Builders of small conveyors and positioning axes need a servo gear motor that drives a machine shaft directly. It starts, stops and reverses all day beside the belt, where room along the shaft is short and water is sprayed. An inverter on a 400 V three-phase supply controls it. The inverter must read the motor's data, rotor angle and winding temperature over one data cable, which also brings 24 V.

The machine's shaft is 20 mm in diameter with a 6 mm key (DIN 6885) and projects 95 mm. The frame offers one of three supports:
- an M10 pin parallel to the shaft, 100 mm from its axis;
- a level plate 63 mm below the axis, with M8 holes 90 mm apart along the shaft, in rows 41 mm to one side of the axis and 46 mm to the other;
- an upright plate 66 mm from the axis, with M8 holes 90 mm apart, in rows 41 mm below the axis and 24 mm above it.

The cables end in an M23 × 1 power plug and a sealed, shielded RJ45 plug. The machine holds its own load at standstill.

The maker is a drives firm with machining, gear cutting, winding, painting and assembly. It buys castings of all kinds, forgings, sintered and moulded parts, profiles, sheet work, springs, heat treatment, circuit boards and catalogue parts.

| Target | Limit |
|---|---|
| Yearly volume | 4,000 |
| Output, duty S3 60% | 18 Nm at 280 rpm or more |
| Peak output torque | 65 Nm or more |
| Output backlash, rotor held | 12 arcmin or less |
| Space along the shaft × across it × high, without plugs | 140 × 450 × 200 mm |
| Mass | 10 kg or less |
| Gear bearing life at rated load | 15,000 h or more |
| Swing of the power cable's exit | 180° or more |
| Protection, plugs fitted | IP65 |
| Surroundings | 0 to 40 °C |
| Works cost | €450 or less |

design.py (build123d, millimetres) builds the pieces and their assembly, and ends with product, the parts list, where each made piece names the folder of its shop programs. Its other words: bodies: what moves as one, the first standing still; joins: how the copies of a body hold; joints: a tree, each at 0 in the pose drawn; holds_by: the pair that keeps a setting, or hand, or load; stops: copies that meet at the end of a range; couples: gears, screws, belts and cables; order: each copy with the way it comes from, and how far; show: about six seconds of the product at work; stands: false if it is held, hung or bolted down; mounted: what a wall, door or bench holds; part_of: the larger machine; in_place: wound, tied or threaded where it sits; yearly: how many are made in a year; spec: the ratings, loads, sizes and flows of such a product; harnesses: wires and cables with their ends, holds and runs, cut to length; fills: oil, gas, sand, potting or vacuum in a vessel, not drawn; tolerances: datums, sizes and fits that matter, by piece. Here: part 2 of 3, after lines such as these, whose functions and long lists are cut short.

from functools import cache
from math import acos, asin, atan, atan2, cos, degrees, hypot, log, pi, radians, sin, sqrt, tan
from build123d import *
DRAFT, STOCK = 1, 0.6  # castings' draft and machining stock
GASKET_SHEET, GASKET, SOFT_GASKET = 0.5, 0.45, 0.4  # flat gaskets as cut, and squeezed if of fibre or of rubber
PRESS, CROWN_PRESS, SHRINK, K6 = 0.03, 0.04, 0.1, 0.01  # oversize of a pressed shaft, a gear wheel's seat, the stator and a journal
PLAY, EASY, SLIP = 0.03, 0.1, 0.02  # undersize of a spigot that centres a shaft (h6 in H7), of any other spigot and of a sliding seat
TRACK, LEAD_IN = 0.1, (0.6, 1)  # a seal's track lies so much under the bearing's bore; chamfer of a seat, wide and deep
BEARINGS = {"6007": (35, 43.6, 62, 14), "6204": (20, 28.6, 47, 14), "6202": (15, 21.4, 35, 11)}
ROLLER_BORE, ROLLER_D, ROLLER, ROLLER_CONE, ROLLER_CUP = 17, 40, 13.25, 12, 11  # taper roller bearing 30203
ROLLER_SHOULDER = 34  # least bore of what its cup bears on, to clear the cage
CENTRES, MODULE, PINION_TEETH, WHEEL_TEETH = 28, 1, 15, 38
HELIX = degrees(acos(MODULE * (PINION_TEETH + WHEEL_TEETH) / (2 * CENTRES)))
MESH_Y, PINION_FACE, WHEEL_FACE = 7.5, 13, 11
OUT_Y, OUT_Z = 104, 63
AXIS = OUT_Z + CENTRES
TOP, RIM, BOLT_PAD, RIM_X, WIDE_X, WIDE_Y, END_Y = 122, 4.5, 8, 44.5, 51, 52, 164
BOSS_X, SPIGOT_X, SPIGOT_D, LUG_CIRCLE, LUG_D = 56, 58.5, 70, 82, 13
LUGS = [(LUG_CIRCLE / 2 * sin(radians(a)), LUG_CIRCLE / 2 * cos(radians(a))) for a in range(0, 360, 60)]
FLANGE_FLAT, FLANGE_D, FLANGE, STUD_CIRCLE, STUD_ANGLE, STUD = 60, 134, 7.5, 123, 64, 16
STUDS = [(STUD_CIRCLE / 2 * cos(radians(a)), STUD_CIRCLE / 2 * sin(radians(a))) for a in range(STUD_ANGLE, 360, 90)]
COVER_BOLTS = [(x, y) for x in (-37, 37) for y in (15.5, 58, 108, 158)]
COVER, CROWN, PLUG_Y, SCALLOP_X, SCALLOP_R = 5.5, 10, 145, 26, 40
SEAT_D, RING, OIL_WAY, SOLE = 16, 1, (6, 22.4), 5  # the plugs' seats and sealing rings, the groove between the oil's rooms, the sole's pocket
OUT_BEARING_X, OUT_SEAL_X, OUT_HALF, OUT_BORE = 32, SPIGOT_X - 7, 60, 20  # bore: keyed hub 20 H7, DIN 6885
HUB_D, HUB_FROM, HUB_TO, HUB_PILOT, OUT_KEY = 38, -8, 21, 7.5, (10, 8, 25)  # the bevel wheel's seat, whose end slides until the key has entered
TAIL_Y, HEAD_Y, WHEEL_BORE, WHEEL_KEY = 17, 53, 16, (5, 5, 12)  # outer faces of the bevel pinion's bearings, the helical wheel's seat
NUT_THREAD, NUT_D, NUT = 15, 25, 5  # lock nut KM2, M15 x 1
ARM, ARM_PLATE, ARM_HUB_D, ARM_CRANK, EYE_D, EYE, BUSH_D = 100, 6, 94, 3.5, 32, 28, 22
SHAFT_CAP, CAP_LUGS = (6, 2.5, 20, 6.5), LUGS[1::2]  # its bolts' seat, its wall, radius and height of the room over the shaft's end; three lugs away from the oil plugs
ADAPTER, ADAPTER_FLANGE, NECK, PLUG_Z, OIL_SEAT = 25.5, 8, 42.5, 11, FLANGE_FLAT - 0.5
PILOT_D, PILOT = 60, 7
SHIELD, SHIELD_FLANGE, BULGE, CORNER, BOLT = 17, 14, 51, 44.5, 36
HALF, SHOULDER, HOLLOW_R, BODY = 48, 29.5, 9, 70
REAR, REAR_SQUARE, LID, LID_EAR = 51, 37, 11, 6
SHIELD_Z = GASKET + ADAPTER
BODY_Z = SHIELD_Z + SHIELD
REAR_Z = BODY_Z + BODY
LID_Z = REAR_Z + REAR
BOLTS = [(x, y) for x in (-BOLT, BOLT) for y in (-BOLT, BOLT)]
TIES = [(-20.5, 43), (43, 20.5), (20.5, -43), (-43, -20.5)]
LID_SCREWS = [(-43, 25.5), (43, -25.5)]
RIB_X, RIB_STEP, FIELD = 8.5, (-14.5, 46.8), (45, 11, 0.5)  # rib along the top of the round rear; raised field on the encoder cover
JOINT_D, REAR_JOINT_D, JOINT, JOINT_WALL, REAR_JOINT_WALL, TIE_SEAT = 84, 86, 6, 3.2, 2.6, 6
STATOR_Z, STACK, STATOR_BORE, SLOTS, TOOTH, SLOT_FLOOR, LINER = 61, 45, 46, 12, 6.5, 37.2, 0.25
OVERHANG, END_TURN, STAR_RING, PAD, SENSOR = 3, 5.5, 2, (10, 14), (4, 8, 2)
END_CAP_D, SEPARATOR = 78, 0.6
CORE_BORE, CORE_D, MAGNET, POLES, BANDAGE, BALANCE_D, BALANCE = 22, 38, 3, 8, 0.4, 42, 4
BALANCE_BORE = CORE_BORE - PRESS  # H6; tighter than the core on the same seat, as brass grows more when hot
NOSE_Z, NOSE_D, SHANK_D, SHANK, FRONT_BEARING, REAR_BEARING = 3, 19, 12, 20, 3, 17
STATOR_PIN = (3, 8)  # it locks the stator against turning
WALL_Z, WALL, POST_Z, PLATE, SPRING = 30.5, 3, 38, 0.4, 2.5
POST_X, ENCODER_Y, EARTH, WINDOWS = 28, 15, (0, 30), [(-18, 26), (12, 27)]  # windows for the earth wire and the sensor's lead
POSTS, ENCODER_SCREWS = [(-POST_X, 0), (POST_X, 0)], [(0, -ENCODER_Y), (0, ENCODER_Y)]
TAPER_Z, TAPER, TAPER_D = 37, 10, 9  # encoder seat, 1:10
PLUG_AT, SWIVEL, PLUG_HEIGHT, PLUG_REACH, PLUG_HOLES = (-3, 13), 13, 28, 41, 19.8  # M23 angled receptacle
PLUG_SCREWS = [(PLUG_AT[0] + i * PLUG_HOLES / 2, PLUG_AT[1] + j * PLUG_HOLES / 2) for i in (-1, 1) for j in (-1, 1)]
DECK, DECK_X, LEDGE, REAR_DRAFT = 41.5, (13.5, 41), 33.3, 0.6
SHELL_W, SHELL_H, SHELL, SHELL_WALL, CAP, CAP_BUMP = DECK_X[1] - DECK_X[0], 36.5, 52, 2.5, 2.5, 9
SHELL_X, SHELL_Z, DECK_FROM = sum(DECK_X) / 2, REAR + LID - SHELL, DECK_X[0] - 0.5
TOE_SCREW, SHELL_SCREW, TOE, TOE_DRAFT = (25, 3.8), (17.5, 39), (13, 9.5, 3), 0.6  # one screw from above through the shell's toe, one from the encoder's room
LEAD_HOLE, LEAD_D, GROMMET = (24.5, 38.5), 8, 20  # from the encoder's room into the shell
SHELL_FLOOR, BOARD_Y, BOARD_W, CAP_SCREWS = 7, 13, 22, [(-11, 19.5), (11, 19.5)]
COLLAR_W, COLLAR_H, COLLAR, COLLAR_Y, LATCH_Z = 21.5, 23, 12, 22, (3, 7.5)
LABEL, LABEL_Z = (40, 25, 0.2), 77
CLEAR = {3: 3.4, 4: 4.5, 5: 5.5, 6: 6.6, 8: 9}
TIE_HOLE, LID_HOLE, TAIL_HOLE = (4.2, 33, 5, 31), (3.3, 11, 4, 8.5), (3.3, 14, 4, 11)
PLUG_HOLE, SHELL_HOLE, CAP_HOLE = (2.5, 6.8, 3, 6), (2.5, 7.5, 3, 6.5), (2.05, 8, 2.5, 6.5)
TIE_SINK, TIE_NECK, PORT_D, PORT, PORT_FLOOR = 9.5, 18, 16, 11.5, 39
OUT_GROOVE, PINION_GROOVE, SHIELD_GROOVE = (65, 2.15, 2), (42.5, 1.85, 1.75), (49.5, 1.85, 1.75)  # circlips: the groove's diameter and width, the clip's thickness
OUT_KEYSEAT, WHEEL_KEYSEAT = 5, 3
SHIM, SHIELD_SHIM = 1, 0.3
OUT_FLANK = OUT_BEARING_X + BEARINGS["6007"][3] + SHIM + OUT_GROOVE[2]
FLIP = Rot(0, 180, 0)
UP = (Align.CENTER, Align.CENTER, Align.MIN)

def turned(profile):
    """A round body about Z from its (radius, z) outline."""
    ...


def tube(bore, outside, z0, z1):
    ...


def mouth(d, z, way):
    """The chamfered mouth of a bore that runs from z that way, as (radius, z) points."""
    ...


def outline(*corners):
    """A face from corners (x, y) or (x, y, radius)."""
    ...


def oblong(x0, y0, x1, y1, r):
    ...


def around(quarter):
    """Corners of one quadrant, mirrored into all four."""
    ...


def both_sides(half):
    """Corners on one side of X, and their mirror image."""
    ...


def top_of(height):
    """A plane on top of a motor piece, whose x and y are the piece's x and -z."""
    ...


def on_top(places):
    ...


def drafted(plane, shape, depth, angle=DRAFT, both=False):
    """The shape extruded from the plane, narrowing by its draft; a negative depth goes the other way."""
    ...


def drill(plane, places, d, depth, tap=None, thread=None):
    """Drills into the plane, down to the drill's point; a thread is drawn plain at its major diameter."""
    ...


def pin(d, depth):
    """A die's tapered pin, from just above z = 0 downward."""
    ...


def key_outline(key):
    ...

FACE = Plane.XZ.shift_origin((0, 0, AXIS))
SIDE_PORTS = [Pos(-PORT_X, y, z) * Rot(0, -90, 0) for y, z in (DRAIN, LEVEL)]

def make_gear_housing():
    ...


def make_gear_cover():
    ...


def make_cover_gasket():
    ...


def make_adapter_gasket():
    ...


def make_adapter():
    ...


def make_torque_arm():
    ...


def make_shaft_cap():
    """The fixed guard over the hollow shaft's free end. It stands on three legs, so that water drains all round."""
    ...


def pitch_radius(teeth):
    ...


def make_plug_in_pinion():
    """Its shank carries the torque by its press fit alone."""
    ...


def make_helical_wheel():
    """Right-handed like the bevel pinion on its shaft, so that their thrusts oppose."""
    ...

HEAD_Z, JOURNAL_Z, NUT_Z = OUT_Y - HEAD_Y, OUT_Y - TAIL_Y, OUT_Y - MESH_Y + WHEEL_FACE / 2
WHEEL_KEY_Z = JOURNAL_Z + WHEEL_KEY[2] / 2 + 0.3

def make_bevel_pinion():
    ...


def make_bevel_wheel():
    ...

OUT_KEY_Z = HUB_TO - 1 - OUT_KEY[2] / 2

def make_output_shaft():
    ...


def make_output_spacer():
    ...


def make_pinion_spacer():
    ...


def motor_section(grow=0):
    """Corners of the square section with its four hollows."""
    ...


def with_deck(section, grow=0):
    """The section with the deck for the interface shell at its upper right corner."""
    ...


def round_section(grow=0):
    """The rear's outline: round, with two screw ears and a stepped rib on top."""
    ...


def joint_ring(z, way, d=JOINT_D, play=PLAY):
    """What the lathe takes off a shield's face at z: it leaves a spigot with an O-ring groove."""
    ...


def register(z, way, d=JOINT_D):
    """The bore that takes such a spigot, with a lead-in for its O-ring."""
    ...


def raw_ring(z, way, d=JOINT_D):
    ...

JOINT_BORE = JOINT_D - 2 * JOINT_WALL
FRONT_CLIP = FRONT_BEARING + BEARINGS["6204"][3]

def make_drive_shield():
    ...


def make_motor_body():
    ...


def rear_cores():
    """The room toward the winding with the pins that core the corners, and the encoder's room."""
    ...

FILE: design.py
@cache
def cast_rear_shield():
    with BuildPart() as casting:
        add(drafted(Plane.XY.offset(-STOCK), with_deck(outline(*motor_section(0.3)), 0.4), REAR_SQUARE + STOCK, REAR_DRAFT))
        add(drafted(Plane.XY.offset(REAR_SQUARE - 1), round_section(-0.1), REAR - REAR_SQUARE + 1 + STOCK, REAR_DRAFT))
        add(raw_ring(0, -1, REAR_JOINT_D))
        add(list(rear_cores()), mode=Mode.SUBTRACT)
    return casting.part


PLUG_SEAT = HALF - 0.3


def make_rear_shield():
    with BuildPart() as shield:
        add(cast_rear_shield())
        add(joint_ring(0, -1, REAR_JOINT_D), mode=Mode.SUBTRACT)
        add(turned([(0, REAR_BEARING - 3), (23, REAR_BEARING - 3), (23, REAR_BEARING), *mouth(35, REAR_BEARING, 1), (17.5, WALL_Z), (0, WALL_Z)]), mode=Mode.SUBTRACT)
        add(turned([(0, REAR - JOINT - 0.5), *register(REAR, -1)[::-1], (70, REAR), (70, REAR + 2), (0, REAR + 2)]), mode=Mode.SUBTRACT)
        with Locations(*[(x, y, POST_Z) for x, y in (*POSTS, EARTH)]):
            Cylinder(5, 2, align=UP, mode=Mode.SUBTRACT)
        drill(Plane.XY.offset(POST_Z), POSTS, 3, POST_Z - WALL_Z)
        drill(Plane.XY.offset(POST_Z), [EARTH], 4, POST_Z - WALL_Z)
        drill(Plane.XY.offset(WALL_Z + WALL), WINDOWS, LEAD_D, WALL)
        drill(Plane.XY.offset(REAR), LID_SCREWS, *LID_HOLE)
        drill(Plane.XY.reverse(), [(x, -y) for x, y in TIES], *TIE_HOLE)
        with Locations((DECK_FROM, DECK, -1)):
            Box(40, 10, REAR + 2, align=Align.MIN, mode=Mode.SUBTRACT)
        with Locations((0, PLUG_SEAT, -1)):
            Box(70, 2, REAR + 2, align=(Align.CENTER, Align.MIN, Align.MIN), mode=Mode.SUBTRACT)
        drill(top_of(HALF), on_top([PLUG_AT]), PORT_D, PORT)
        drill(top_of(PLUG_SEAT), on_top(PLUG_SCREWS), *PLUG_HOLE)
        drill(top_of(DECK), on_top([TOE_SCREW]), *PLUG_HOLE)
        drill(top_of(DECK), on_top([SHELL_SCREW]), CLEAR[3], DECK - LEDGE + 0.5)
        drill(top_of(DECK), on_top([LEAD_HOLE]), LEAD_D, GROMMET - SHELL_FLOOR)
    return shield.part


def lid_core():
    """The room in the encoder cover."""
    r = JOINT_BORE / 2
    return turned([(0, -JOINT - 1), (r + 0.2, -JOINT - 1), (r - 0.3, LID - 3.5), (r - 1.3, LID - 2.5), (0, LID - 2.5)]) + Pos(27.5, 37) * FLIP * pin(4.4, LID - 2.5)


@cache
def cast_encoder_cover():
    with BuildPart() as casting:
        add(drafted(Plane.XY.offset(-STOCK), round_section(), LID + STOCK, 1))
        for x, y in LID_SCREWS:
            with Locations(Location((x, y, 0), (0, 0, 0 if x > 0 else 180))):
                add(drafted(Plane.XY.offset(LID + 1), oblong(-5.5, -15, 15, 6.2, 5), LID_EAR - LID - 1, 3), mode=Mode.SUBTRACT)
        add(drafted(Plane.XY.offset(LID), oblong(-FIELD[0] / 2, -FIELD[1] / 2, FIELD[0] / 2, FIELD[1] / 2, 0.5), FIELD[2], 10))
        add(raw_ring(0, -1))
        add(lid_core(), mode=Mode.SUBTRACT)
    return casting.part


def make_encoder_cover():
    with BuildPart() as cover:
        add(cast_encoder_cover())
        add(joint_ring(0, -1, play=EASY), mode=Mode.SUBTRACT)
        with Locations((DECK_FROM, DECK, 0)):
            Box(40, 10, LID + 1, align=Align.MIN, mode=Mode.SUBTRACT)
        drill(Plane.XY.offset(LID_EAR), LID_SCREWS, CLEAR[4], LID_EAR)
    return cover.part


# ---------------------------------------------------------------- stator, rotor, encoder plate

HALF_PITCH = pi / SLOTS
TIP_R, SHOE = STATOR_BORE / 2 + 1.8, (STATOR_BORE / 2 + 0.9, 1.2)  # a tooth's shoe runs from TIP_R to the slot's opening


def slot_side(along, inset=0):
    """Half the slot's width so far out along its middle."""
    return along * tan(HALF_PITCH) - (TOOTH / 2 + inset) / cos(HALF_PITCH)


def stator_stack(stock):
    with BuildPart() as core:
        with BuildSketch():
            Circle((JOINT_D + SHRINK) / 2 + stock)
            Circle(STATOR_BORE / 2, mode=Mode.SUBTRACT)
            side = [(STATOR_BORE / 2 - 1, SHOE[1]), SHOE, (TIP_R, slot_side(TIP_R)), (SLOT_FLOOR, slot_side(SLOT_FLOOR), 1)]
            with PolarLocations(0, SLOTS):
                add(outline(*both_sides(side)), mode=Mode.SUBTRACT)
            with PolarLocations(HALF - STATOR_PIN[1] - 0.2, 1, degrees(HALF_PITCH)):  # groove for the pin, behind a tooth
                Rectangle(5, STATOR_PIN[0] + 0.1, align=(Align.MIN, Align.CENTER), mode=Mode.SUBTRACT)
        extrude(amount=STACK)
    return core.part


def make_stator_core():
    return stator_stack(0)


LINER_R, LIP_R, LIP = 0.75, 0.3, 2.1
LIP_ANGLE = atan2(slot_side(TIP_R) - SHOE[1], TIP_R - SHOE[0])


def make_slot_liner():
    """It lines the slot, and its lips cover the backs of the shoes."""
    def side(inset):
        slant = (LIP_ANGLE + HALF_PITCH) / 2
        reach = inset / cos(LIP_ANGLE - slant)
        return [(TIP_R - LIP * cos(LIP_ANGLE) + inset * sin(LIP_ANGLE), slot_side(TIP_R) - LIP * sin(LIP_ANGLE) - inset * cos(LIP_ANGLE)),
                (TIP_R + reach * sin(slant), slot_side(TIP_R) - reach * cos(slant), LIP_R + LINER - inset),
                (SLOT_FLOOR - inset, slot_side(SLOT_FLOOR - inset, inset), LINER_R + LINER - inset)]

    with BuildPart() as liner:
        extrude(outline(*both_sides(side(0)), *both_sides(side(LINER))[::-1]), STACK + 2 * OVERHANG)
    return liner.part


def make_end_cap():
    """It carries the coils over the stack's end, between a flange on each shoe and a wall round them."""
    high, r = OVERHANG + END_TURN, END_CAP_D / 2
    with BuildPart() as cap:
        add(turned([(SLOT_FLOOR + 0.55, 0), (r, 0), (r - 0.1, high), (SLOT_FLOOR + 0.65, high)]))
        with PolarLocations(0, SLOTS, degrees(HALF_PITCH)):
            add(drafted(Plane.YZ.offset(TIP_R - 0.5), outline((-TOOTH / 2, 0), (TOOTH / 2, 0), (TOOTH / 2, OVERHANG, 1), (-TOOTH / 2, OVERHANG, 1)), r - TIP_R - 0.2, 0))
            add(drafted(Plane.XY, outline(*both_sides([(STATOR_BORE / 2 + 0.1, 4.2), (TIP_R - 0.8, 4.2), (TIP_R - 0.1, TOOTH / 2 + 0.1)])), high, 0.6))
    return cap.part


COIL_R, COIL_END = (26, 35.6), STACK / 2 + OVERHANG + END_TURN
WEDGE = 2 * COIL_END - 1
WEDGE_SECTION = both_sides([(TIP_R + 0.3, 3), (TIP_R + 1.1, 3), (TIP_R + 1.1, SEPARATOR / 2), (SLOT_FLOOR - LINER - 0.1, SEPARATOR / 2)])


def make_slot_wedge():
    """Its head closes the slot, and its web parts the two phases in it, end turns and all."""
    return drafted(Plane.XY, outline(*WEDGE_SECTION), WEDGE, 0)


def make_winding():
    """Twelve tooth coils, and the ring of their ends, each in a glass sleeve, joined in star and laced down, as one body."""
    with BuildPart() as coil:
        for r in COIL_R:
            with BuildSketch(Plane.YZ.offset(r)):
                RectangleRounded(2 * (r * tan(HALF_PITCH) - SEPARATOR / 2 / cos(HALF_PITCH)), 2 * COIL_END, END_TURN)
        loft()
        Box(100, TOOTH + 2 * LINER, STACK + 2 * OVERHANG, mode=Mode.SUBTRACT)
    with BuildPart() as winding:
        with PolarLocations(0, SLOTS, start_angle=degrees(HALF_PITCH)):
            add(coil.part)
        add(tube(56, 69, WEDGE / 2 + 0.2, COIL_END + STAR_RING))
    return winding.part


def make_sensor_pad():
    """A second layer of insulation between the winding and the sensor's low-voltage circuit."""
    return drafted(Plane.XY, oblong(-PAD[0] / 2, -PAD[1] / 2, PAD[0] / 2, PAD[1] / 2, 1), LINER, 0)


BEARING_Z, TAIL_Z = SHIELD_Z + FRONT_BEARING, REAR_Z + REAR_BEARING
TRACK_R, FRONT_R, CORE_R, TAIL_R = (20 - TRACK) / 2, (20 + K6) / 2, (CORE_BORE + PRESS) / 2, (15 + K6) / 2
TRACK_Z, CORE_Z = (SHIELD_Z - PILOT - 3, BEARING_Z - 0.5), (STATOR_Z - BALANCE, STATOR_Z + STACK + BALANCE + 1)
ROTOR_NOSE = [(NOSE_D / 2 - 0.5, NOSE_Z), (NOSE_D / 2, NOSE_Z + 1), (NOSE_D / 2, TRACK_Z[0] - 2), (TRACK_R, TRACK_Z[0]), (TRACK_R, TRACK_Z[1]), (FRONT_R, BEARING_Z),
              (FRONT_R, SHIELD_Z + FRONT_CLIP), (13, SHIELD_Z + FRONT_CLIP)]  # bearing and seal each pass clear over what lies before their seats
ENCODER_SEAT = [(TAPER_D / 2, REAR_Z + TAPER_Z), (TAPER_D / 2 - TAPER / 20, REAR_Z + TAPER_Z + TAPER)]
ROTOR_TAIL = [(13, CORE_Z[0]), (CORE_R, CORE_Z[0]), (CORE_R, CORE_Z[1]), (10, CORE_Z[1] + 3), (10, TAIL_Z), (TAIL_R, TAIL_Z), (TAIL_R, TAIL_Z + 11), (6, TAIL_Z + 13),
              (6, REAR_Z + TAPER_Z - 2), (TAPER_D / 2, REAR_Z + TAPER_Z - 1), *ENCODER_SEAT]
ROTOR_GROOVES = [(17.6, NOSE_Z + 4, NOSE_Z + 6), (19, BEARING_Z - 1.2, BEARING_Z + 0.1)]  # for the pinion's pressing tool, and the circlip


def make_rotor_shaft():
    end = ENCODER_SEAT[1][1]
    with BuildPart() as shaft:
        add(turned([(0, NOSE_Z), *ROTOR_NOSE, *ROTOR_TAIL, (0, end)]))
        add([tube(d, 30, z0, z1) for d, z0, z1 in ROTOR_GROOVES], mode=Mode.SUBTRACT)
        drill(Plane.XY.offset(NOSE_Z).reverse(), [(0, 0)], SHANK_D, SHANK + 2)
        drill(Plane.XY.offset(end), [(0, 0)], *TAIL_HOLE)
    return shaft.part


def make_balance_ring():
    """The finished rotor is balanced to G2.5 by drilling into one of these at each end; the holes are left out."""
    return tube(BALANCE_BORE, BALANCE_D, 0, BALANCE)


def make_rotor_core():
    return tube(CORE_BORE, CORE_D, 0, STACK)


def make_magnet():
    with BuildPart() as magnet:
        with BuildSketch(Plane.XZ):
            with Locations((CORE_D / 2, 0)):
                Rectangle(MAGNET, STACK / 2, align=Align.MIN)
        revolve(axis=Axis.Z, revolution_arc=0.85 * 360 / POLES)
    return magnet.part


def make_bandage():
    return tube(CORE_D + 2 * MAGNET, CORE_D + 2 * (MAGNET + BANDAGE), 0, STACK)


BLADE, BLADE_X, BLADE_Y, BLADE_PAD, BLADE_GAP, PLATE_BORE = 1.2, 20, 19, 3.2, 2, 14


def make_torque_plate():
    """A stiff frame on two pairs of blades: those at the encoder give along Y, those at the posts along X, all along the shaft, none about it."""
    b, pad, gap, x, y = BLADE / 2, BLADE_PAD, BLADE_GAP, POST_X, ENCODER_Y
    rim = [(x + pad, pad, 1), (x + b, pad, 0.5), (x + b, BLADE_Y + 3, 1.5), (BLADE_X, BLADE_Y + 3, 1.5), (BLADE_X, y + b, 0.5), (pad, y + b, 0.5), (pad, y + pad, 1)]
    at_post = [(x - pad, pad, 1), (x - b, pad, 0.5), (x - b, BLADE_Y, 0.5), (x - b - gap, BLADE_Y, 0.5), (x - b - gap, pad + gap, 0.5), (x - pad - gap, pad + gap, 1)]
    at_encoder = [(y - pad, pad, 1), (y - b, pad, 0.5), (y - b, BLADE_X, 0.5), (y - pad - gap, BLADE_X, 1)]
    with BuildPart() as plate:
        with BuildSketch():
            add(outline(*around(rim)))
            for slot, angle in ((at_post, 0), (at_encoder, 90)):
                with PolarLocations(0, 2, angle):
                    add(outline(*both_sides(slot)), mode=Mode.SUBTRACT)
            Circle(PLATE_BORE / 2, mode=Mode.SUBTRACT)
            with Locations(*POSTS, *ENCODER_SCREWS):
                Circle(1.7, mode=Mode.SUBTRACT)
        extrude(amount=PLATE)
    return plate.part


# ---------------------------------------------------------------- encoder interface

def collar_outline(inset=0):
    return oblong(inset - COLLAR_W / 2, inset - COLLAR_H / 2, COLLAR_W / 2 - inset, COLLAR_H / 2 - inset, 7 - inset)


def cap_outline():
    return oblong(-SHELL_W / 2, TOE[2] + 0.3, SHELL_W / 2, SHELL_H, 1.5)


@cache
def shell_core():
    """The room in the shell, with a groove for the board at each side."""
    x, rib, (_, screw) = SHELL_W / 2 - SHELL_WALL, 8.6, CAP_SCREWS[1]
    groove = [(rib, BOARD_Y - 2), (rib + 1.2, BOARD_Y - 0.6), (x + 0.4, BOARD_Y - 0.6), (x + 0.4, BOARD_Y + 2.2), (rib + 1.2, BOARD_Y + 2.2), (rib, BOARD_Y + 3.6)]
    side = [(rib, SHELL_FLOOR, 1.2), *groove, (rib, screw + 2.5), (x, screw + 4), (x, SHELL_H - SHELL_WALL, 1.5)]
    return drafted(Plane.XY.offset(-1), outline(*side, *[(-a, *b) for a, *b in reversed(side)]), SHELL + 1 - SHELL_WALL, 0.5)


@cache
def cast_interface_shell():
    with BuildPart() as casting:
        add(drafted(Plane.XY, oblong(-SHELL_W / 2 - 0.2, -0.9, SHELL_W / 2 + 0.2, SHELL_H + 0.2, 1.5), SHELL, 0.5))
        add(Pos(TOE_SCREW[0] - SHELL_X) * drafted(Plane.XY, oblong(-TOE[0] / 2, -0.9, TOE[0] / 2, TOE[2], 1), -TOE[1], TOE_DRAFT))
        add(shell_core(), mode=Mode.SUBTRACT)
        add(drafted(Plane.XY.offset(SHELL).shift_origin((0, COLLAR_Y, SHELL)), collar_outline(1), -SHELL_WALL, 1), mode=Mode.SUBTRACT)
    return casting.part


def in_shell(places):
    return [(x - SHELL_X, z - SHELL_Z) for x, z in places]


def make_interface_shell():
    with BuildPart() as shell:
        add(cast_interface_shell())
        Box(40, 2, 2 * SHELL + 2, align=(Align.CENTER, Align.MAX, Align.CENTER), mode=Mode.SUBTRACT)
        drill(Plane.XZ, in_shell([SHELL_SCREW]), *SHELL_HOLE)
        drill(Plane.XZ, in_shell([TOE_SCREW]), CLEAR[3], TOE[2])
        drill(Plane.XZ, in_shell([LEAD_HOLE]), LEAD_D, SHELL_FLOOR + 1)
        drill(Plane.XY.reverse(), [(x, -y) for x, y in CAP_SCREWS], *CAP_HOLE)
    return shell.part


def cap_core():
    """The room for the leads."""
    return drafted(Plane.XY, oblong(-6, 11, 6, SHELL_H - 2.5, 2), CAP_BUMP - 2, 4)


def make_interface_cap():
    with BuildPart() as cap:
        add(drafted(Plane.XY, cap_outline(), CAP, 2))
        add(drafted(Plane.XY.offset(CAP - 0.5), oblong(-8, 9, 8, SHELL_H - 0.2, 3), CAP_BUMP - CAP + 0.5, 3))
        fillet(cap.edges().group_by(Axis.Z)[-1], 2)
        add(cap_core(), mode=Mode.SUBTRACT)
        with Locations(*[(x, y, CAP) for x, y in CAP_SCREWS]):
            add(pin(3, CAP), mode=Mode.SUBTRACT)
    return cap.part


CAP_WINDOW = [(-6, SHELL_FLOOR, 2), (6, SHELL_FLOOR, 2), (6, SHELL_H - 3, 2), (-6, SHELL_H - 3, 2)]


def make_cap_gasket():
    with BuildPart() as gasket:
        with BuildSketch():
            add(cap_outline())
            add(outline(*CAP_WINDOW), mode=Mode.SUBTRACT)
            with Locations(*CAP_SCREWS):
                Circle(1.35, mode=Mode.SUBTRACT)
        extrude(amount=GASKET_SHEET)
    return gasket.part


def make_shell_gasket():
    with BuildPart() as gasket:
        with BuildSketch():
            add(oblong(-SHELL_W / 2, -TOE[1], SHELL_W / 2, REAR - SHELL_Z, 0.5))
            with Locations(*in_shell([TOE_SCREW, SHELL_SCREW])):
                Circle(1.7, mode=Mode.SUBTRACT)
            with Locations(*in_shell([LEAD_HOLE])):
                Circle(LEAD_D / 2, mode=Mode.SUBTRACT)
        extrude(amount=GASKET_SHEET)
    return gasket.part


def socket_collar(tab_width, tab_height):
    """The mouth for a sealed RJ45 plug. Its latches ride over a ramp at each side and catch behind it; two tabs hold the collar in the shell."""
    low, high = LATCH_Z
    waist, inner = Plane.XY.offset(low), COLLAR_H / 2 - 2.4
    with BuildPart() as collar:
        add([drafted(waist, collar_outline(), COLLAR - low), drafted(waist, collar_outline(), -low), drafted(Plane.XY, collar_outline(1.1), -SHELL_WALL)])
        with BuildPart():
            add(drafted(waist, oblong(-13, -2.5, 13, 2.5, 1), high - low, 2))
            add(turned([(0, low), (13, low), (12.9, low + 1), (COLLAR_W / 2 - 0.2, high), (0, high)]), mode=Mode.INTERSECT)
        with PolarLocations(0, 2):
            add(drafted(Plane.XY.offset(-SHELL_WALL), oblong(-3.5, inner, 3.5, inner + tab_width, 0.3), -tab_height, 0))
        add([drafted(Plane.XY.offset(COLLAR), collar_outline(1.3), 1.5 - COLLAR), drafted(Plane.XY.offset(1.5), collar_outline(2.7), -1.5)], mode=Mode.SUBTRACT)
        jack = [(3, -7.5), (3, -5), (6.2, -5), (6.2, 4.5)]
        add(drafted(Plane.XY, outline(*jack, *[(-x, y) for x, y in reversed(jack)]), -SHELL_WALL), mode=Mode.SUBTRACT)
    return collar.part


TAB_CAST, TAB_SET = (1.2, 1.4), (2.1, 0.8)  # wide and high, before and after staking


def make_socket_collar():
    return socket_collar(*TAB_SET)


BOARD, BOARD_SLOT = SHELL - SHELL_WALL - 0.5, (12, 7)  # a slot at the front end passes the leads
BOARD_EDGE = [(BOARD_W / 2, 0), (BOARD_W / 2, BOARD), (BOARD_SLOT[0] / 2, BOARD), (BOARD_SLOT[0] / 2, BOARD - BOARD_SLOT[1], 1)]
BOARD_OUTLINE = BOARD_EDGE + [(-x, *rest) for x, *rest in reversed(BOARD_EDGE)]


def make_interface_board():
    with BuildPart() as board:
        extrude(outline(*BOARD_OUTLINE), 1.6)
        with Locations((-5.72, 8.15), (5.72, 8.15)):  # pegs of the RJ45 socket
            Hole(1.6)
    return board.part


def make_label():
    with BuildPart() as label:
        extrude(oblong(-LABEL[0] / 2, -LABEL[1] / 2, LABEL[0] / 2, LABEL[1] / 2, 0.5), LABEL[2])
    return label.part


# ---------------------------------------------------------------- bought parts

def make_screw(d, length, head, height, socket=0):
    """A socket screw, or without a socket a hexagon bolt."""
    with BuildPart() as screw:
        r = head / 2 if socket else head / sqrt(3)
        add(turned([(0, -length), (0.38 * d, -length), (d / 2, 0.12 * d - length), (d / 2, 0), (r, 0), (r, height - 0.1 * d), (r - 0.13 * d, height), (0, height)]))
        with BuildSketch(Plane.XY.offset(height)):
            RegularPolygon((socket or head) / 2, 6, major_radius=False)
        extrude(amount=-0.55 * height if socket else -height - length, mode=Mode.SUBTRACT if socket else Mode.INTERSECT)
        if not socket:  # the header's dent
            add(tube(0, 0.8 * head, height - 0.3, height), mode=Mode.SUBTRACT)
    return screw.part


def make_nut():
    with BuildPart() as nut:
        add(turned([(3, 0), (5, 0), (5.8, 0.6), (5.8, 4.6), (5, 5.2), (3, 5.2)]))
        with BuildSketch():
            RegularPolygon(5, 6, major_radius=False)
        extrude(amount=6, mode=Mode.INTERSECT)
    return nut.part


def make_oil_plug():
    with BuildPart() as plug:
        add(turned([(0, -8), (4.5, -8), (5, -7.5), (5, 0), (7, 0), (7, 2.4), (6.4, 3), (0, 3)]))
        with BuildSketch(Plane.XY.offset(3)):
            RegularPolygon(2.5, 6, major_radius=False)
        extrude(amount=-5, mode=Mode.SUBTRACT)
    return plug.part


def make_bearing(number):
    """Inner and outer ring; the row of balls is a ridge between them."""
    bore, middle, outside, width = BEARINGS[number]
    race = lambda r: [(r, 0), (r, width / 2 - 1), (r + 1, width / 2), (r, width / 2 + 1), (r, width)]
    return turned([(bore / 2, 0), *race(middle / 2), (bore / 2, width)]), turned([(outside / 2, 0), *race(middle / 2 + 0.05), (outside / 2, width)])


def make_roller_bearing():
    """The cone with its rollers as one body, from its wide face at z = 0, and the cup."""
    a, b, front = ROLLER_BORE / 2, ROLLER_D / 2, ROLLER - ROLLER_CUP
    race = lambda z, gap: (17.6 + gap - (z - front) * tan(radians(13)), z)
    return (turned([(a, 0), (14.5, 0), (14.5, 1.5), race(front, 0), race(ROLLER_CONE, 0), (a, ROLLER_CONE)]),
            turned([race(front, 0.02), (b, front), (b, ROLLER), race(ROLLER, 0.02)]))


def make_lock_nut():
    with BuildPart() as nut:
        add(turned([(NUT_THREAD / 2, 0), (10.5, 0), (NUT_D / 2, 1), (NUT_D / 2, NUT), (NUT_THREAD / 2, NUT)]))
        with PolarLocations(NUT_D / 2, 4):
            Box(4, 4, 4 * NUT, mode=Mode.SUBTRACT)
    return nut.part


def make_seal(shaft, outside):
    """A lip seal, open toward the oil at z = 0."""
    a, b = shaft / 2, outside / 2
    return turned([(b, 0), (b, 7), (a + 0.5, 7), (a + 0.8, 4), (a - 0.2, 2), (a + 1, 0.8), (a + 2.4, 0.8), (a + 2.4, 5), (b - 2, 5), (b - 2, 0)])


def make_circlip(bore, outside, thickness):
    """As it sits in its groove, without its lugs."""
    with BuildPart() as clip:
        add(tube(bore, outside, 0, thickness))
        Box(outside, bore / 6, 10, align=(Align.MIN, Align.CENTER, Align.CENTER), mode=Mode.SUBTRACT)
    return clip.part


def make_key(key):
    return drafted(Plane.XY, key_outline(key), key[1], 0)


def make_o_ring(bore, cord):
    with BuildPart() as ring:
        Torus((bore + cord) / 2, cord / 2)
    return ring.part


def make_grommet(hole, length):
    """A sleeve with a collar on z = 0."""
    r = hole / 2
    return turned([(r - 1, 1 - length), (r + 0.1, 1 - length), (r + 0.1, 0), (r + 0.7, 0), (r + 0.7, 1), (r - 0.5, 1), (r - 1, 0.5)])


FINGER, FINGER_AT = (2.5, 5.9), (4.6, 3)  # wide, and high when free; its place under the board


def make_screen_finger():
    """A folded strip that hangs from z = 0."""
    t, high = 0.15, FINGER[1]
    strip = lambda i: [(1.25, -i), (-1.25 + i, -i, 0.5 - i), (-1.25 + i, i - high, 1.2 - i), (1.25, i - high)]
    return drafted(Plane.YZ.offset(-FINGER[0] / 2), outline(*strip(0), *strip(t)[::-1]), FINGER[0], 0)


def make_arm_bush():
    """Outer sleeve, rubber and inner sleeve as one body."""
    return tube(10.2, 16, -4, EYE + 4) + tube(16, BUSH_D + 0.05, 0, EYE)


def make_wave_spring():
    """At its fitted height."""
    wave = [(x, (SPRING - 0.2) / 2 * (1 + cos(pi * x / 16)) - 0.1) for x in range(-20, 21, 4)]
    with BuildPart() as spring:
        with BuildSketch(Plane.XZ):
            with BuildLine():
                lower, upper = Spline(*wave), Spline(*[(x, z + 0.4) for x, z in wave])
                Line(lower @ 0, upper @ 0), Line(lower @ 1, upper @ 1)
            make_face()
        extrude(amount=20, both=True)
        add(tube(28, 34.6, -1, 4), mode=Mode.INTERSECT)
    return spring.part


def make_encoder():
    """The body, from its feet on the torque plate, and the hub with its taper bore."""
    with BuildPart() as body:
        add(tube(12.4, 42, 1, 18))
        with Locations(*ENCODER_SCREWS):
            Cylinder(3, 1, align=UP)
        drill(Plane.XY.reverse(), ENCODER_SCREWS, 3, 7)
    return body.part, turned([(TAPER_D / 2, 0), (6, 0), (6, 19), (3.8, 19), (3.8, 14), (2.2, 14), (2.2, TAPER + 1), (TAPER_D / 2 - (TAPER + 1) / 20, TAPER + 1)])


PINS = [(0, 0)] + [(6 * sin(radians(a)), 6 * cos(radians(a))) for a in range(0, 360, 72)]
INSERT_Z = PLUG_REACH - 26


def make_connector():
    """The M23 x 1 receptacle: flange and swivelling head on z = 0, and sleeve, insert and pin along the head's axis."""
    with BuildPart() as flange:
        extrude(oblong(-12.8, -12.8, 12.8, 12.8, 3), 3)
        add(tube(0, 18.4, 0, 9))
        Cylinder(8, 20, mode=Mode.SUBTRACT)
        add(tube(17.8, 21.8, 0, 1.2), mode=Mode.SUBTRACT)  # O-ring groove
        with GridLocations(PLUG_HOLES, PLUG_HOLES, 2, 2):
            Hole(1.6)
    barrel = Plane.XZ.shift_origin((0, 0, PLUG_HEIGHT))
    with BuildPart() as head:
        facets = [(4.5, 12.6, 2), (12.6, 5.5, 5), (12.6, -5.5, 5), (4.5, -12.6, 2)]
        extrude(barrel.offset(20) * outline(*facets, *[(-x, y, r) for x, y, r in reversed(facets)]), -36)
        with BuildSketch():
            with BuildLine():
                nose = Spline((13, -20), (12, 0), (7.5, 11), (0, 14), tangents=((0, 1), (-1, 0)))
                mirror(nose, Plane.YZ)
                Line((-13, -20), (13, -20))
            make_face()
        extrude(amount=50, mode=Mode.INTERSECT)
        add(tube(0, 21.5, 3, PLUG_HEIGHT - 3))
        add([tube(0, 18.5, 0, 9.1), tube(0, 15, 0, PLUG_HEIGHT), barrel.location * turned([(0, -9), (6, -9), (9, -3), (9.9, 9), (9.9, 21), (0, 21)])], mode=Mode.SUBTRACT)
        with Locations((0, 9, PLUG_HEIGHT + 12.6)):
            add([tube(0, 2.2, -1.2, 1), tube(5.4, 6, -0.3, 1)], mode=Mode.SUBTRACT)
    sleeve = turned([(9.9, 20), (12.6, 20), (12.6, 23), (11.5, 23.5), (11.5, PLUG_REACH - 8), (10.6, PLUG_REACH - 7), (10.6, PLUG_REACH), (9.9, PLUG_REACH)])
    with BuildPart() as insert:
        add(turned([(0, INSERT_Z), (9.9, INSERT_Z), (9.9, PLUG_REACH - 0.5), (9, PLUG_REACH - 0.5), (9, INSERT_Z + 10), (0, INSERT_Z + 10)]))
        with Locations(*PINS):
            Cylinder(1, 100, mode=Mode.SUBTRACT)
    contact = turned([(0, INSERT_Z - 1), (1, INSERT_Z - 1), (1, PLUG_REACH - 7), (0.4, PLUG_REACH - 6), (0, PLUG_REACH - 6)])
    return flange.part, head.part, sleeve, insert.part, contact


# ---------------------------------------------------------------- where the pieces stand

MOTOR = FACE.location
PINION = Plane.XZ.shift_origin((0, 0, OUT_Z)).offset(-OUT_Y).location
LEFT = Plane((0, OUT_Y, OUT_Z), x_dir=(0, -1, 0), z_dir=(-1, 0, 0)).location
RIGHT = Plane.YZ.shift_origin((0, OUT_Y, OUT_Z)).location
OIL_PORTS = Pos(0, PLUG_Y, TOP + GASKET + CROWN), Pos(0, -GASKET - PLUG_Z, AXIS + OIL_SEAT), *SIDE_PORTS
STATOR = MOTOR * Pos(0, 0, STATOR_Z) * Rot(0, 0, 90 - degrees(HALF_PITCH))
BACK = MOTOR * Pos(0, 0, REAR_Z)
INTERFACE = BACK * Pos(SHELL_X, DECK + SOFT_GASKET, SHELL_Z)
ON_BOARD = INTERFACE * Pos(0, BOARD_Y, SHELL - SHELL_WALL - 0.2) * Rot(-90, 0, 0)
RING_R, RING_Z = 31, STATOR_Z + STACK / 2 + COIL_END + STAR_RING - REAR_Z
ON_RING = BACK * Rot(0, 0, degrees(atan2(*WINDOWS[1][::-1]))) * Pos(RING_R, 0, RING_Z)  # in line with its window
SOCKET = Pos(PLUG_AT[0], -REAR_Z - PLUG_AT[1], AXIS + PLUG_SEAT)
BARREL = SOCKET * Rot(0, 0, -SWIVEL) * Pos(0, 0, PLUG_HEIGHT) * Rot(90, 0, 0)

if __name__ == "__main__":
    (out_inner, out_outer), (front_inner, front_outer), (rear_inner, rear_outer) = map(make_bearing, BEARINGS)
    (cone, cup), back_to_back = make_roller_bearing(), (PINION * Pos(0, 0, HEAD_Z), PINION * Pos(0, 0, JOURNAL_Z) * FLIP)
    (encoder, encoder_hub), (flange, head, sleeve, insert, contact) = make_encoder(), make_connector()
    bolt, motor_screw, tie_bolt = make_screw(6, 14, 10, 4), make_screw(6, 25, 10, 6, 5), make_screw(5, 110, 8.5, 5, 4)
    arm_bolt, m4, m3, m3_long, cap_screw = make_screw(6, 16, 10, 4), make_screw(4, 12, 7, 4, 3), make_screw(3, 6, 5.5, 3, 2.5), make_screw(3, 14, 5.5, 3, 2.5), make_screw(2.5, 8, 4.5, 2.5, 2)
    m3_plug, stud, nut, oil_plug = make_screw(3, 8, 5.5, 3, 2.5), tube(0, 6, -FLANGE, STUD), make_nut(), make_oil_plug()
    liner, wedge, end_cap, magnet, joint_seal = make_slot_liner(), make_slot_wedge(), make_end_cap(), make_magnet(), make_o_ring(81, 1.5)
    balance_ring, window_grommet, pinion_clip = make_balance_ring(), make_grommet(LEAD_D, WALL + 2), make_circlip(34.5, *PINION_GROOVE[::2])
    pinion_shim, out_shim, out_clip, out_seal = tube(ROLLER_SHOULDER, 39.9, 0, SHIM), tube(50, 61.9, 0, SHIM), make_circlip(55, *OUT_GROOVE[::2]), make_seal(35, 62)
    assembly = Compound(children=[
        make_gear_housing(),  # Gear housing-1
        Pos(0, 0, TOP) * make_cover_gasket(),  # Cover gasket-1
        Pos(0, 0, TOP + GASKET) * make_gear_cover(),  # Gear cover-1
        *[Pos(x, y, TOP + GASKET + COVER) * bolt for x, y in COVER_BOLTS],  # Cover bolt
        *[at * tube(10.2, 14, 0, RING) for at in OIL_PORTS],  # Sealing ring
        *[at * Pos(0, 0, RING) * oil_plug for at in OIL_PORTS],  # Oil plug
        LEFT * Rot(0, 0, 180) * make_output_shaft(),  # Output shaft-1
        LEFT * Pos(HUB_D / 2 - OUT_KEYSEAT, 0, OUT_KEY_Z) * Rot(0, 90, 0) * make_key(OUT_KEY),  # Output key-1
        LEFT * make_bevel_wheel(),  # Bevel wheel-1
        LEFT * Pos(0, 0, HUB_TO) * make_output_spacer(),  # Output spacer-1
        *[side * Pos(0, 0, OUT_BEARING_X) * out_inner for side in (LEFT, RIGHT)],  # Output bearing inner
        *[side * Pos(0, 0, OUT_BEARING_X) * out_outer for side in (LEFT, RIGHT)],  # Output bearing outer
        *[side * Pos(0, 0, OUT_FLANK - OUT_GROOVE[2] - SHIM) * out_shim for side in (LEFT, RIGHT)],  # Output shim
        *[side * Pos(0, 0, OUT_FLANK - OUT_GROOVE[2]) * out_clip for side in (LEFT, RIGHT)],  # Output circlip
        *[side * Pos(0, 0, OUT_SEAL_X) * out_seal for side in (LEFT, RIGHT)],  # Output seal
        RIGHT * Pos(0, 0, BOSS_X) * make_torque_arm(),  # Torque arm-1
        RIGHT * Pos(ARM, 0, BOSS_X + ARM_PLATE - ARM_CRANK - EYE) * make_arm_bush(),  # Arm bush-1
        *[RIGHT * Pos(x, y, BOSS_X + ARM_PLATE) * arm_bolt for x, y in LUGS],  # Arm bolt
        LEFT * Pos(0, 0, BOSS_X) * make_shaft_cap(),  # Shaft cap-1
        *[LEFT * Pos(x, y, BOSS_X + SHAFT_CAP[0]) * arm_bolt for x, y in CAP_LUGS],  # Shaft cap bolt
        PINION * make_bevel_pinion(),  # Bevel pinion-1
        *[at * cone for at in back_to_back],  # Pinion bearing inner
        *[at * cup for at in back_to_back],  # Pinion bearing outer
        PINION * Pos(0, 0, HEAD_Z + ROLLER_CONE) * make_pinion_spacer(),  # Pinion spacer-1
        *[at * Pos(0, 0, ROLLER) * pinion_shim for at in back_to_back],  # Pinion shim
        *[at * Pos(0, 0, ROLLER + SHIM) * pinion_clip for at in back_to_back],  # Pinion circlip
        PINION * Pos(WHEEL_BORE / 2 - WHEEL_KEYSEAT, 0, WHEEL_KEY_Z) * Rot(0, 90, 0) * make_key(WHEEL_KEY),  # Wheel key-1
        PINION * Pos(0, 0, OUT_Y - MESH_Y) * make_helical_wheel(),  # Helical wheel-1
        PINION * Pos(0, 0, NUT_Z) * make_lock_nut(),  # Lock nut-1
        MOTOR * make_adapter_gasket(),  # Adapter gasket-1
        MOTOR * Pos(0, 0, GASKET) * make_adapter(),  # Adapter-1
        *[MOTOR * Pos(x, y) * stud for x, y in STUDS],  # Stud
        *[MOTOR * Pos(x, y, GASKET + ADAPTER_FLANGE) * Rot(0, 0, 90 * k) * nut for k, (x, y) in enumerate(STUDS)],  # Nut
        MOTOR * Pos(0, 0, SHIELD_Z) * make_drive_shield(),  # Drive shield-1
        *[MOTOR * Pos(x, y, SHIELD_Z + SHIELD_FLANGE) * motor_screw for x, y in BOLTS],  # Motor screw
        MOTOR * Pos(0, 0, SHIELD_Z - 3.5) * make_o_ring(56, 2),  # Pilot seal-1
        MOTOR * Pos(0, 0, SHIELD_Z - PILOT) * make_seal(20, 35),  # Rotor seal-1
        MOTOR * Pos(0, 0, BEARING_Z) * front_inner,  # Front bearing inner-1
        MOTOR * Pos(0, 0, BEARING_Z) * front_outer,  # Front bearing outer-1
        MOTOR * Pos(0, 0, SHIELD_Z + FRONT_CLIP) * tube(37, 46.9, 0, SHIELD_SHIM),  # Shield shim-1
        MOTOR * Pos(0, 0, SHIELD_Z + FRONT_CLIP + SHIELD_SHIM) * make_circlip(40.5, *SHIELD_GROOVE[::2]),  # Shield circlip-1
        MOTOR * Pos(0, 0, BEARING_Z - 1.2) * make_circlip(19, 23.6, 1.2),  # Rotor circlip-1
        MOTOR * make_rotor_shaft(),  # Rotor shaft-1
        MOTOR * Pos(0, 0, -MESH_Y) * Rot(0, 0, -90) * make_plug_in_pinion(),  # Plug-in pinion-1
        *[MOTOR * Pos(0, 0, z) * balance_ring for z in (STATOR_Z - BALANCE, STATOR_Z + STACK)],  # Balance ring
        MOTOR * Pos(0, 0, STATOR_Z) * make_rotor_core(),  # Rotor core-1
        *[MOTOR * Rot(0, 0, 360 * k / POLES + 7.5 * row) * Pos(0, 0, STATOR_Z + row * STACK / 2) * magnet for row in (0, 1) for k in range(POLES)],  # Magnet
        MOTOR * Pos(0, 0, STATOR_Z) * make_bandage(),  # Bandage-1
        MOTOR * Pos(0, 0, BODY_Z) * make_motor_body(),  # Motor body-1
        STATOR * make_stator_core(),  # Stator core-1
        Pos(0, -LABEL_Z, AXIS + HALF - STATOR_PIN[1]) * tube(0, STATOR_PIN[0], 0, STATOR_PIN[1]),  # Stator pin-1
        *[STATOR * Rot(0, 0, 360 * k / SLOTS) * Pos(0, 0, -OVERHANG) * liner for k in range(SLOTS)],  # Slot liner
        *[STATOR * at * end_cap for at in (FLIP, Pos(0, 0, STACK))],  # End cap
        STATOR * Pos(0, 0, STACK / 2) * make_winding(),  # Winding-1
        *[STATOR * Rot(0, 0, 360 * k / SLOTS) * Pos(0, 0, (STACK - WEDGE) / 2) * wedge for k in range(SLOTS)],  # Slot wedge

        ON_RING * make_sensor_pad(),  # Sensor pad-1
        ON_RING * Pos(0, 0, LINER) * Box(*SENSOR, align=UP),  # Temperature sensor-1
        *[MOTOR * Pos(0, 0, z) * joint_seal for z in (BODY_Z + 2.5, LID_Z - 2.5)],  # Joint seal
        BACK * Pos(0, 0, -2.5) * make_o_ring(83, 1.5),  # Rear seal-1
        *[MOTOR * Pos(x, y, SHIELD_Z + TIE_SEAT) * FLIP * tie_bolt for x, y in TIES],  # Tie bolt
        BACK * make_rear_shield(),  # Rear shield-1
        *[BACK * Pos(x, y, WALL_Z + WALL) * window_grommet for x, y in WINDOWS],  # Window grommet
        BACK * Pos(PLUG_AT[0], PORT_FLOOR, PLUG_AT[1]) * Rot(90, 0, 0) * make_grommet(PORT_D, 9),  # Port grommet-1
        BACK * Pos(0, 0, REAR_BEARING) * rear_inner,  # Rear bearing inner-1
        BACK * Pos(0, 0, REAR_BEARING) * rear_outer,  # Rear bearing outer-1
        BACK * Pos(0, 0, WALL_Z - SPRING) * make_wave_spring(),  # Wave spring-1
        BACK * Pos(0, 0, POST_Z) * make_torque_plate(),  # Torque plate-1
        BACK * Pos(0, 0, POST_Z + PLATE) * encoder,  # Encoder-1
        BACK * Pos(0, 0, TAPER_Z) * encoder_hub,  # Encoder hub-1
        BACK * Pos(0, 0, TAPER_Z + 14) * m4,  # Encoder screw-1
        *[BACK * at * m3 for at in [Pos(x, y, POST_Z) * FLIP for x, y in ENCODER_SCREWS] + [Pos(x, y, POST_Z + PLATE) for x, y in POSTS]],  # Plate screw
        BACK * Pos(*EARTH, POST_Z + 0.8) * tube(4.3, 9, 0, 0.5),  # Earth washer-1
        BACK * Pos(*EARTH, POST_Z + 1.3) * make_screw(4, 8, 7, 4, 3),  # Earth screw-1
        MOTOR * Pos(0, 0, LID_Z) * make_encoder_cover(),  # Encoder cover-1
        *[MOTOR * Pos(x, y, LID_Z + LID_EAR) * m4 for x, y in LID_SCREWS],  # Cover screw
        SOCKET * Pos(0, 0, 0.6) * make_o_ring(18, 1.5),  # Connector seal-1
        SOCKET * flange,  # Connector flange-1
        SOCKET * Rot(0, 0, -SWIVEL) * head,  # Connector head-1
        BARREL * sleeve,  # Connector sleeve-1
        BARREL * insert,  # Connector insert-1
        *[BARREL * Pos(x, y) * contact for x, y in PINS],  # Connector pin
        *[Pos(x, -REAR_Z - z, AXIS + PLUG_SEAT + 3) * m3_plug for x, z in PLUG_SCREWS],  # Connector screw
        INTERFACE * Rot(90, 0, 0) * make_shell_gasket(),  # Shell gasket-1
        INTERFACE * make_interface_shell(),  # Interface shell-1
        BACK * Pos(SHELL_SCREW[0], LEDGE + (SHELL_SCREW[1] - WALL_Z - WALL + 1) * tan(radians(REAR_DRAFT)), SHELL_SCREW[1]) * Rot(90, 0, 0) * m3_long,  # Shell screw-1
        BACK * Pos(TOE_SCREW[0], DECK + SOFT_GASKET + TOE[2] - (SHELL_Z - TOE_SCREW[1]) * tan(radians(TOE_DRAFT)), TOE_SCREW[1]) * Rot(-90, 0, 0) * m3_plug,  # Toe screw-1
        BACK * Pos(LEAD_HOLE[0], DECK + SOFT_GASKET + SHELL_FLOOR + 0.25, LEAD_HOLE[1]) * Rot(-90, 0, 0) * make_grommet(LEAD_D, GROMMET),  # Grommet-1
        INTERFACE * Pos(0, COLLAR_Y, SHELL) * make_socket_collar(),  # Socket collar-1
        ON_BOARD * make_interface_board(),  # Interface board-1
        ON_BOARD * Pos(*FINGER_AT) * make_screen_finger(),  # Screen finger-1
        INTERFACE * FLIP * make_cap_gasket(),  # Cap gasket-1
        INTERFACE * FLIP * Pos(0, 0, SOFT_GASKET) * make_interface_cap(),  # Interface cap-1
        *[INTERFACE * FLIP * Pos(x, y, SOFT_GASKET + CAP) * cap_screw for x, y in CAP_SCREWS],  # Cap screw
        Pos(0, -LABEL_Z, AXIS + HALF) * make_label(),  # Label-1
    ])

GREY, STEEL, ZINC = "#5b636c paint", "steel", "zinc steel"  # the unit is painted whole, screw heads and all, not piece by piece
GEAR_STEEL, DIE_CAST = "case-hardening steel 16MnCr5", "aluminium A380"
FIBRE = "vulcanised fibre"
MADE = {
    "Gear housing": (DIE_CAST, GREY), "Gear cover": (DIE_CAST, GREY), "Adapter": (DIE_CAST, GREY), "Torque arm": (DIE_CAST, GREY),
    "Drive shield": (DIE_CAST, GREY), "Motor body": ("aluminium 6063-T6", GREY), "Rear shield": (DIE_CAST, GREY), "Encoder cover": (DIE_CAST, GREY),
    "Interface shell": (DIE_CAST, GREY), "Interface cap": (DIE_CAST, GREY), "Socket collar": ("zinc", "nickel"), "Interface board": ("FR4", "green plastic"),
    "Cover gasket": (FIBRE, "dark grey plastic"), "Adapter gasket": (FIBRE, "dark grey plastic"), "Shell gasket": ("rubber NBR", "dark grey rubber"),
    "Cap gasket": ("rubber NBR", "dark grey rubber"), "Label": ("polyester film", "white plastic"),
    "Output shaft": ("steel C45", STEEL), "Rotor shaft": ("alloy steel 42CrMo4", STEEL), "Output spacer": ("mild steel S235", STEEL), "Pinion spacer": ("mild steel S235", STEEL),
    "Bevel wheel": (GEAR_STEEL, STEEL), "Bevel pinion": (GEAR_STEEL, STEEL), "Helical wheel": (GEAR_STEEL, STEEL), "Plug-in pinion": (GEAR_STEEL, STEEL),
    "Stator core": ("electrical steel M270-35A", STEEL), "Rotor core": ("electrical steel M270-35A", STEEL), "Winding": ("copper winding", "copper"),
    "Slot liner": ("aramid paper", "#e8dfc0 plastic"), "Sensor pad": ("aramid paper", "#e8dfc0 plastic"),
    "Shaft cap": ("PBT-GF30 V0", "black plastic"), "End cap": ("PBT-GF30 V0", "black plastic"), "Slot wedge": ("pultruded GRP", "#c9b87a plastic"), "Balance ring": ("brass C360", "brass"),
    "Bandage": ("insulation winding", "#c9b87a plastic"), "Torque plate": ("stainless spring steel 301", "stainless steel"),
}
AS_SET = {"Socket collar": {"set": True}}
CONNECTOR, ENCODER = "M23 angled swivelling power receptacle, 6 pins, 630 V 28 A", "absolute encoder 20 bit, taper hub, RS-485, 24 V 0.5 W"
CLIP, RUBBER = {"material": "spring steel", "finish": "blackened steel", "flexible": True}, {"material": "rubber NBR", "finish": "black rubber"}
SCREWS = {
    "Cover bolt": ("ISO4017 M6x14", GREY), "Arm bolt": ("ISO4017 M6x16", ZINC), "Shaft cap bolt": ("ISO4017 M6x16", ZINC), "Motor screw": ("ISO4762 M6x25", GREY),
    "Tie bolt": ("ISO4762 M5x110", ZINC), "Encoder screw": ("ISO4762 M4x12", ZINC), "Plate screw": ("ISO4762 M3x6", ZINC), "Cover screw": ("ISO4762 M4x12", GREY),
    "Connector screw": ("ISO4762 M3x8", GREY), "Shell screw": ("ISO4762 M3x14", ZINC), "Toe screw": ("ISO4762 M3x8", GREY), "Cap screw": ("ISO4762 M2.5x8", GREY)}
BOUGHT = {
    **{name: (f"{size} with locking coat", {"finish": finish}) for name, (size, finish) in SCREWS.items()},
    "Nut": ("ISO4032 M6", {"finish": GREY}), "Earth screw": ("ISO4762 M4x8", {}),
    "Oil plug": ("screw plug DIN 908 M10x1", {"material": STEEL, "finish": GREY, "threads": [{"male": True, "d": 10, "pitch": 1, "from": [0, 0, 0], "to": [0, 0, -8]}]}),
    "Stud": ("stud DIN 939 M6x16 8.8 with locking coat", {"material": STEEL, "finish": GREY, "threads": [
        {"male": True, "d": 6, "pitch": 1, "from": [0, 0, z0], "to": [0, 0, z1]} for z0, z1 in ((0, -FLANGE), (4, STUD))]}),
    "Lock nut": ("lock nut DIN 981 KM2 M15x1 with locking coat", {"material": STEEL, "finish": STEEL, "threads": [{"male": False, "d": NUT_THREAD, "pitch": 1, "from": [0, 0, 0], "to": [0, 0, NUT]}]}),
    **{f"Output bearing {ring}": ("BEARING 6007", {}) for ring in ("inner", "outer")},
    **{f"{name} bearing {ring}": (f"BEARING {number} 2Z C3, greased for life, to 150 C", {"material": "bearing steel 100Cr6", "finish": STEEL})
       for name, number in (("Front", "6204"), ("Rear", "6202")) for ring in ("inner", "outer")},
    **{f"Pinion bearing {ring}": ("taper roller bearing 30203, 17x40x13.25", {"material": "bearing steel 100Cr6", "finish": STEEL}) for ring in ("inner", "outer")},
    "Output key": ("parallel key DIN 6885 A 10x8x25", {"material": "steel C45", "finish": STEEL}), "Wheel key": ("parallel key DIN 6885 A 5x5x12", {"material": "steel C45", "finish": STEEL}),
    **{f"{name} shim": (f"shim pack {size}, graded in steps of 0.05", {"material": STEEL, "finish": STEEL})
       for name, size in (("Output", "DIN 988 50x62x1"), ("Pinion", f"{ROLLER_SHOULDER}x40x1"), ("Shield", "DIN 988 37x47x0.3"))},
    "Output circlip": ("circlip DIN 472 62x2", CLIP), "Pinion circlip": ("circlip DIN 472 40x1.75", CLIP), "Shield circlip": ("circlip DIN 472 47x1.75", CLIP),
    "Rotor circlip": ("circlip DIN 471 20x1.2", CLIP), "Wave spring": ("wave spring washer for a 35 mm bearing, 4 free, 80 N at 2.5", CLIP),
    "Output seal": ("radial shaft seal DIN 3760 35x62x7 NBR", RUBBER), "Rotor seal": ("radial shaft seal DIN 3760 20x35x7 FKM", {**RUBBER, "material": "rubber FKM"}),
    "Pilot seal": ("ORING 56x2", RUBBER), "Joint seal": ("ORING 81x1.5", RUBBER), "Rear seal": ("ORING 83x1.5", RUBBER), "Connector seal": ("ORING 18x1.5", RUBBER),
    "Sealing ring": ("sealing ring DIN 7603 A 10x14x1", {"material": "aluminium", "finish": "aluminium"}), "Grommet": ("sleeve grommet 6x8x20 NBR", RUBBER),
    "Window grommet": ("sleeve grommet 6x8x5 NBR", RUBBER), "Port grommet": ("sleeve grommet 14x16x9 NBR", RUBBER),
    "Screen finger": ("EMI spring finger 2.5 wide, 5.9 high, tinned", {"material": "beryllium copper", "finish": "nickel", "flexible": True}),
    "Stator pin": ("ISO2338 3x8", {}), "Earth washer": ("DIN137 M4", {}),
    "Arm bush": ("rubber-metal bush 10x22x28/36", {"material": STEEL, "finish": ZINC, "grams": 45}),  # rubber between two steel sleeves
    "Magnet": ("NdFeB N42SH arc magnet 44x38x22.5", {"material": "magnet NdFeB", "finish": "nickel", "grams": 7}),
    "Temperature sensor": ("Pt1000 winding sensor in a 4 kV insulating sleeve, with leads", {"material": "ceramic Al2O3", "finish": "white plastic"}),
    "Encoder": (ENCODER, {"material": "aluminium", "finish": "aluminium", "grams": 50, "threads": [{"male": False, "d": 3, "pitch": 0.5, "from": [x, y, 0], "to": [x, y, 7]} for x, y in ENCODER_SCREWS]}),
    "Encoder hub": (ENCODER, {"material": STEEL, "finish": STEEL, "grams": 10}),
    "Connector flange": (CONNECTOR, {"material": "zinc", "finish": GREY}), "Connector head": (CONNECTOR, {"material": "zinc", "finish": GREY}),
    "Connector sleeve": (CONNECTOR, {"material": "brass", "finish": "nickel", "hosted": True, "threads": [{"male": True, "d": 23, "pitch": 1, "from": [0, 0, 23.5], "to": [0, 0, PLUG_REACH - 8]}]}),  # takes the nut of the machine's cable plug
    "Connector insert": (CONNECTOR, {"material": "PBT-GF30 V0", "finish": "#7d1410 plastic"}), "Connector pin": (CONNECTOR, {"material": "brass", "finish": "gold"}),
}
X, Y, Z, BACKWARD, DOWNWARD, LEFTWARD = [1, 0, 0], [0, 1, 0], [0, 0, 1], [0, -1, 0], [0, 0, -1], [-1, 0, 0]


def copies(name, count):
    return [f"{name}-{k + 1}" for k in range(count)]


def put(what, way, travel, **more):
    return {"put": [what] if isinstance(what, str) else what, "from": way, "travel": travel, **more}


def bearing(name, k=1):
    return [f"{name} bearing inner-{k}", f"{name} bearing outer-{k}"]


def spot(place, x=0, y=0, z=0):
    return list((place * Pos(x, y, z)).position)


LEAD = -2 * pi * pitch_radius(PINION_TEETH) / tan(radians(HELIX))
HEAD = ["Connector head-1", "Connector sleeve-1", "Connector insert-1", *copies("Connector pin", len(PINS))]
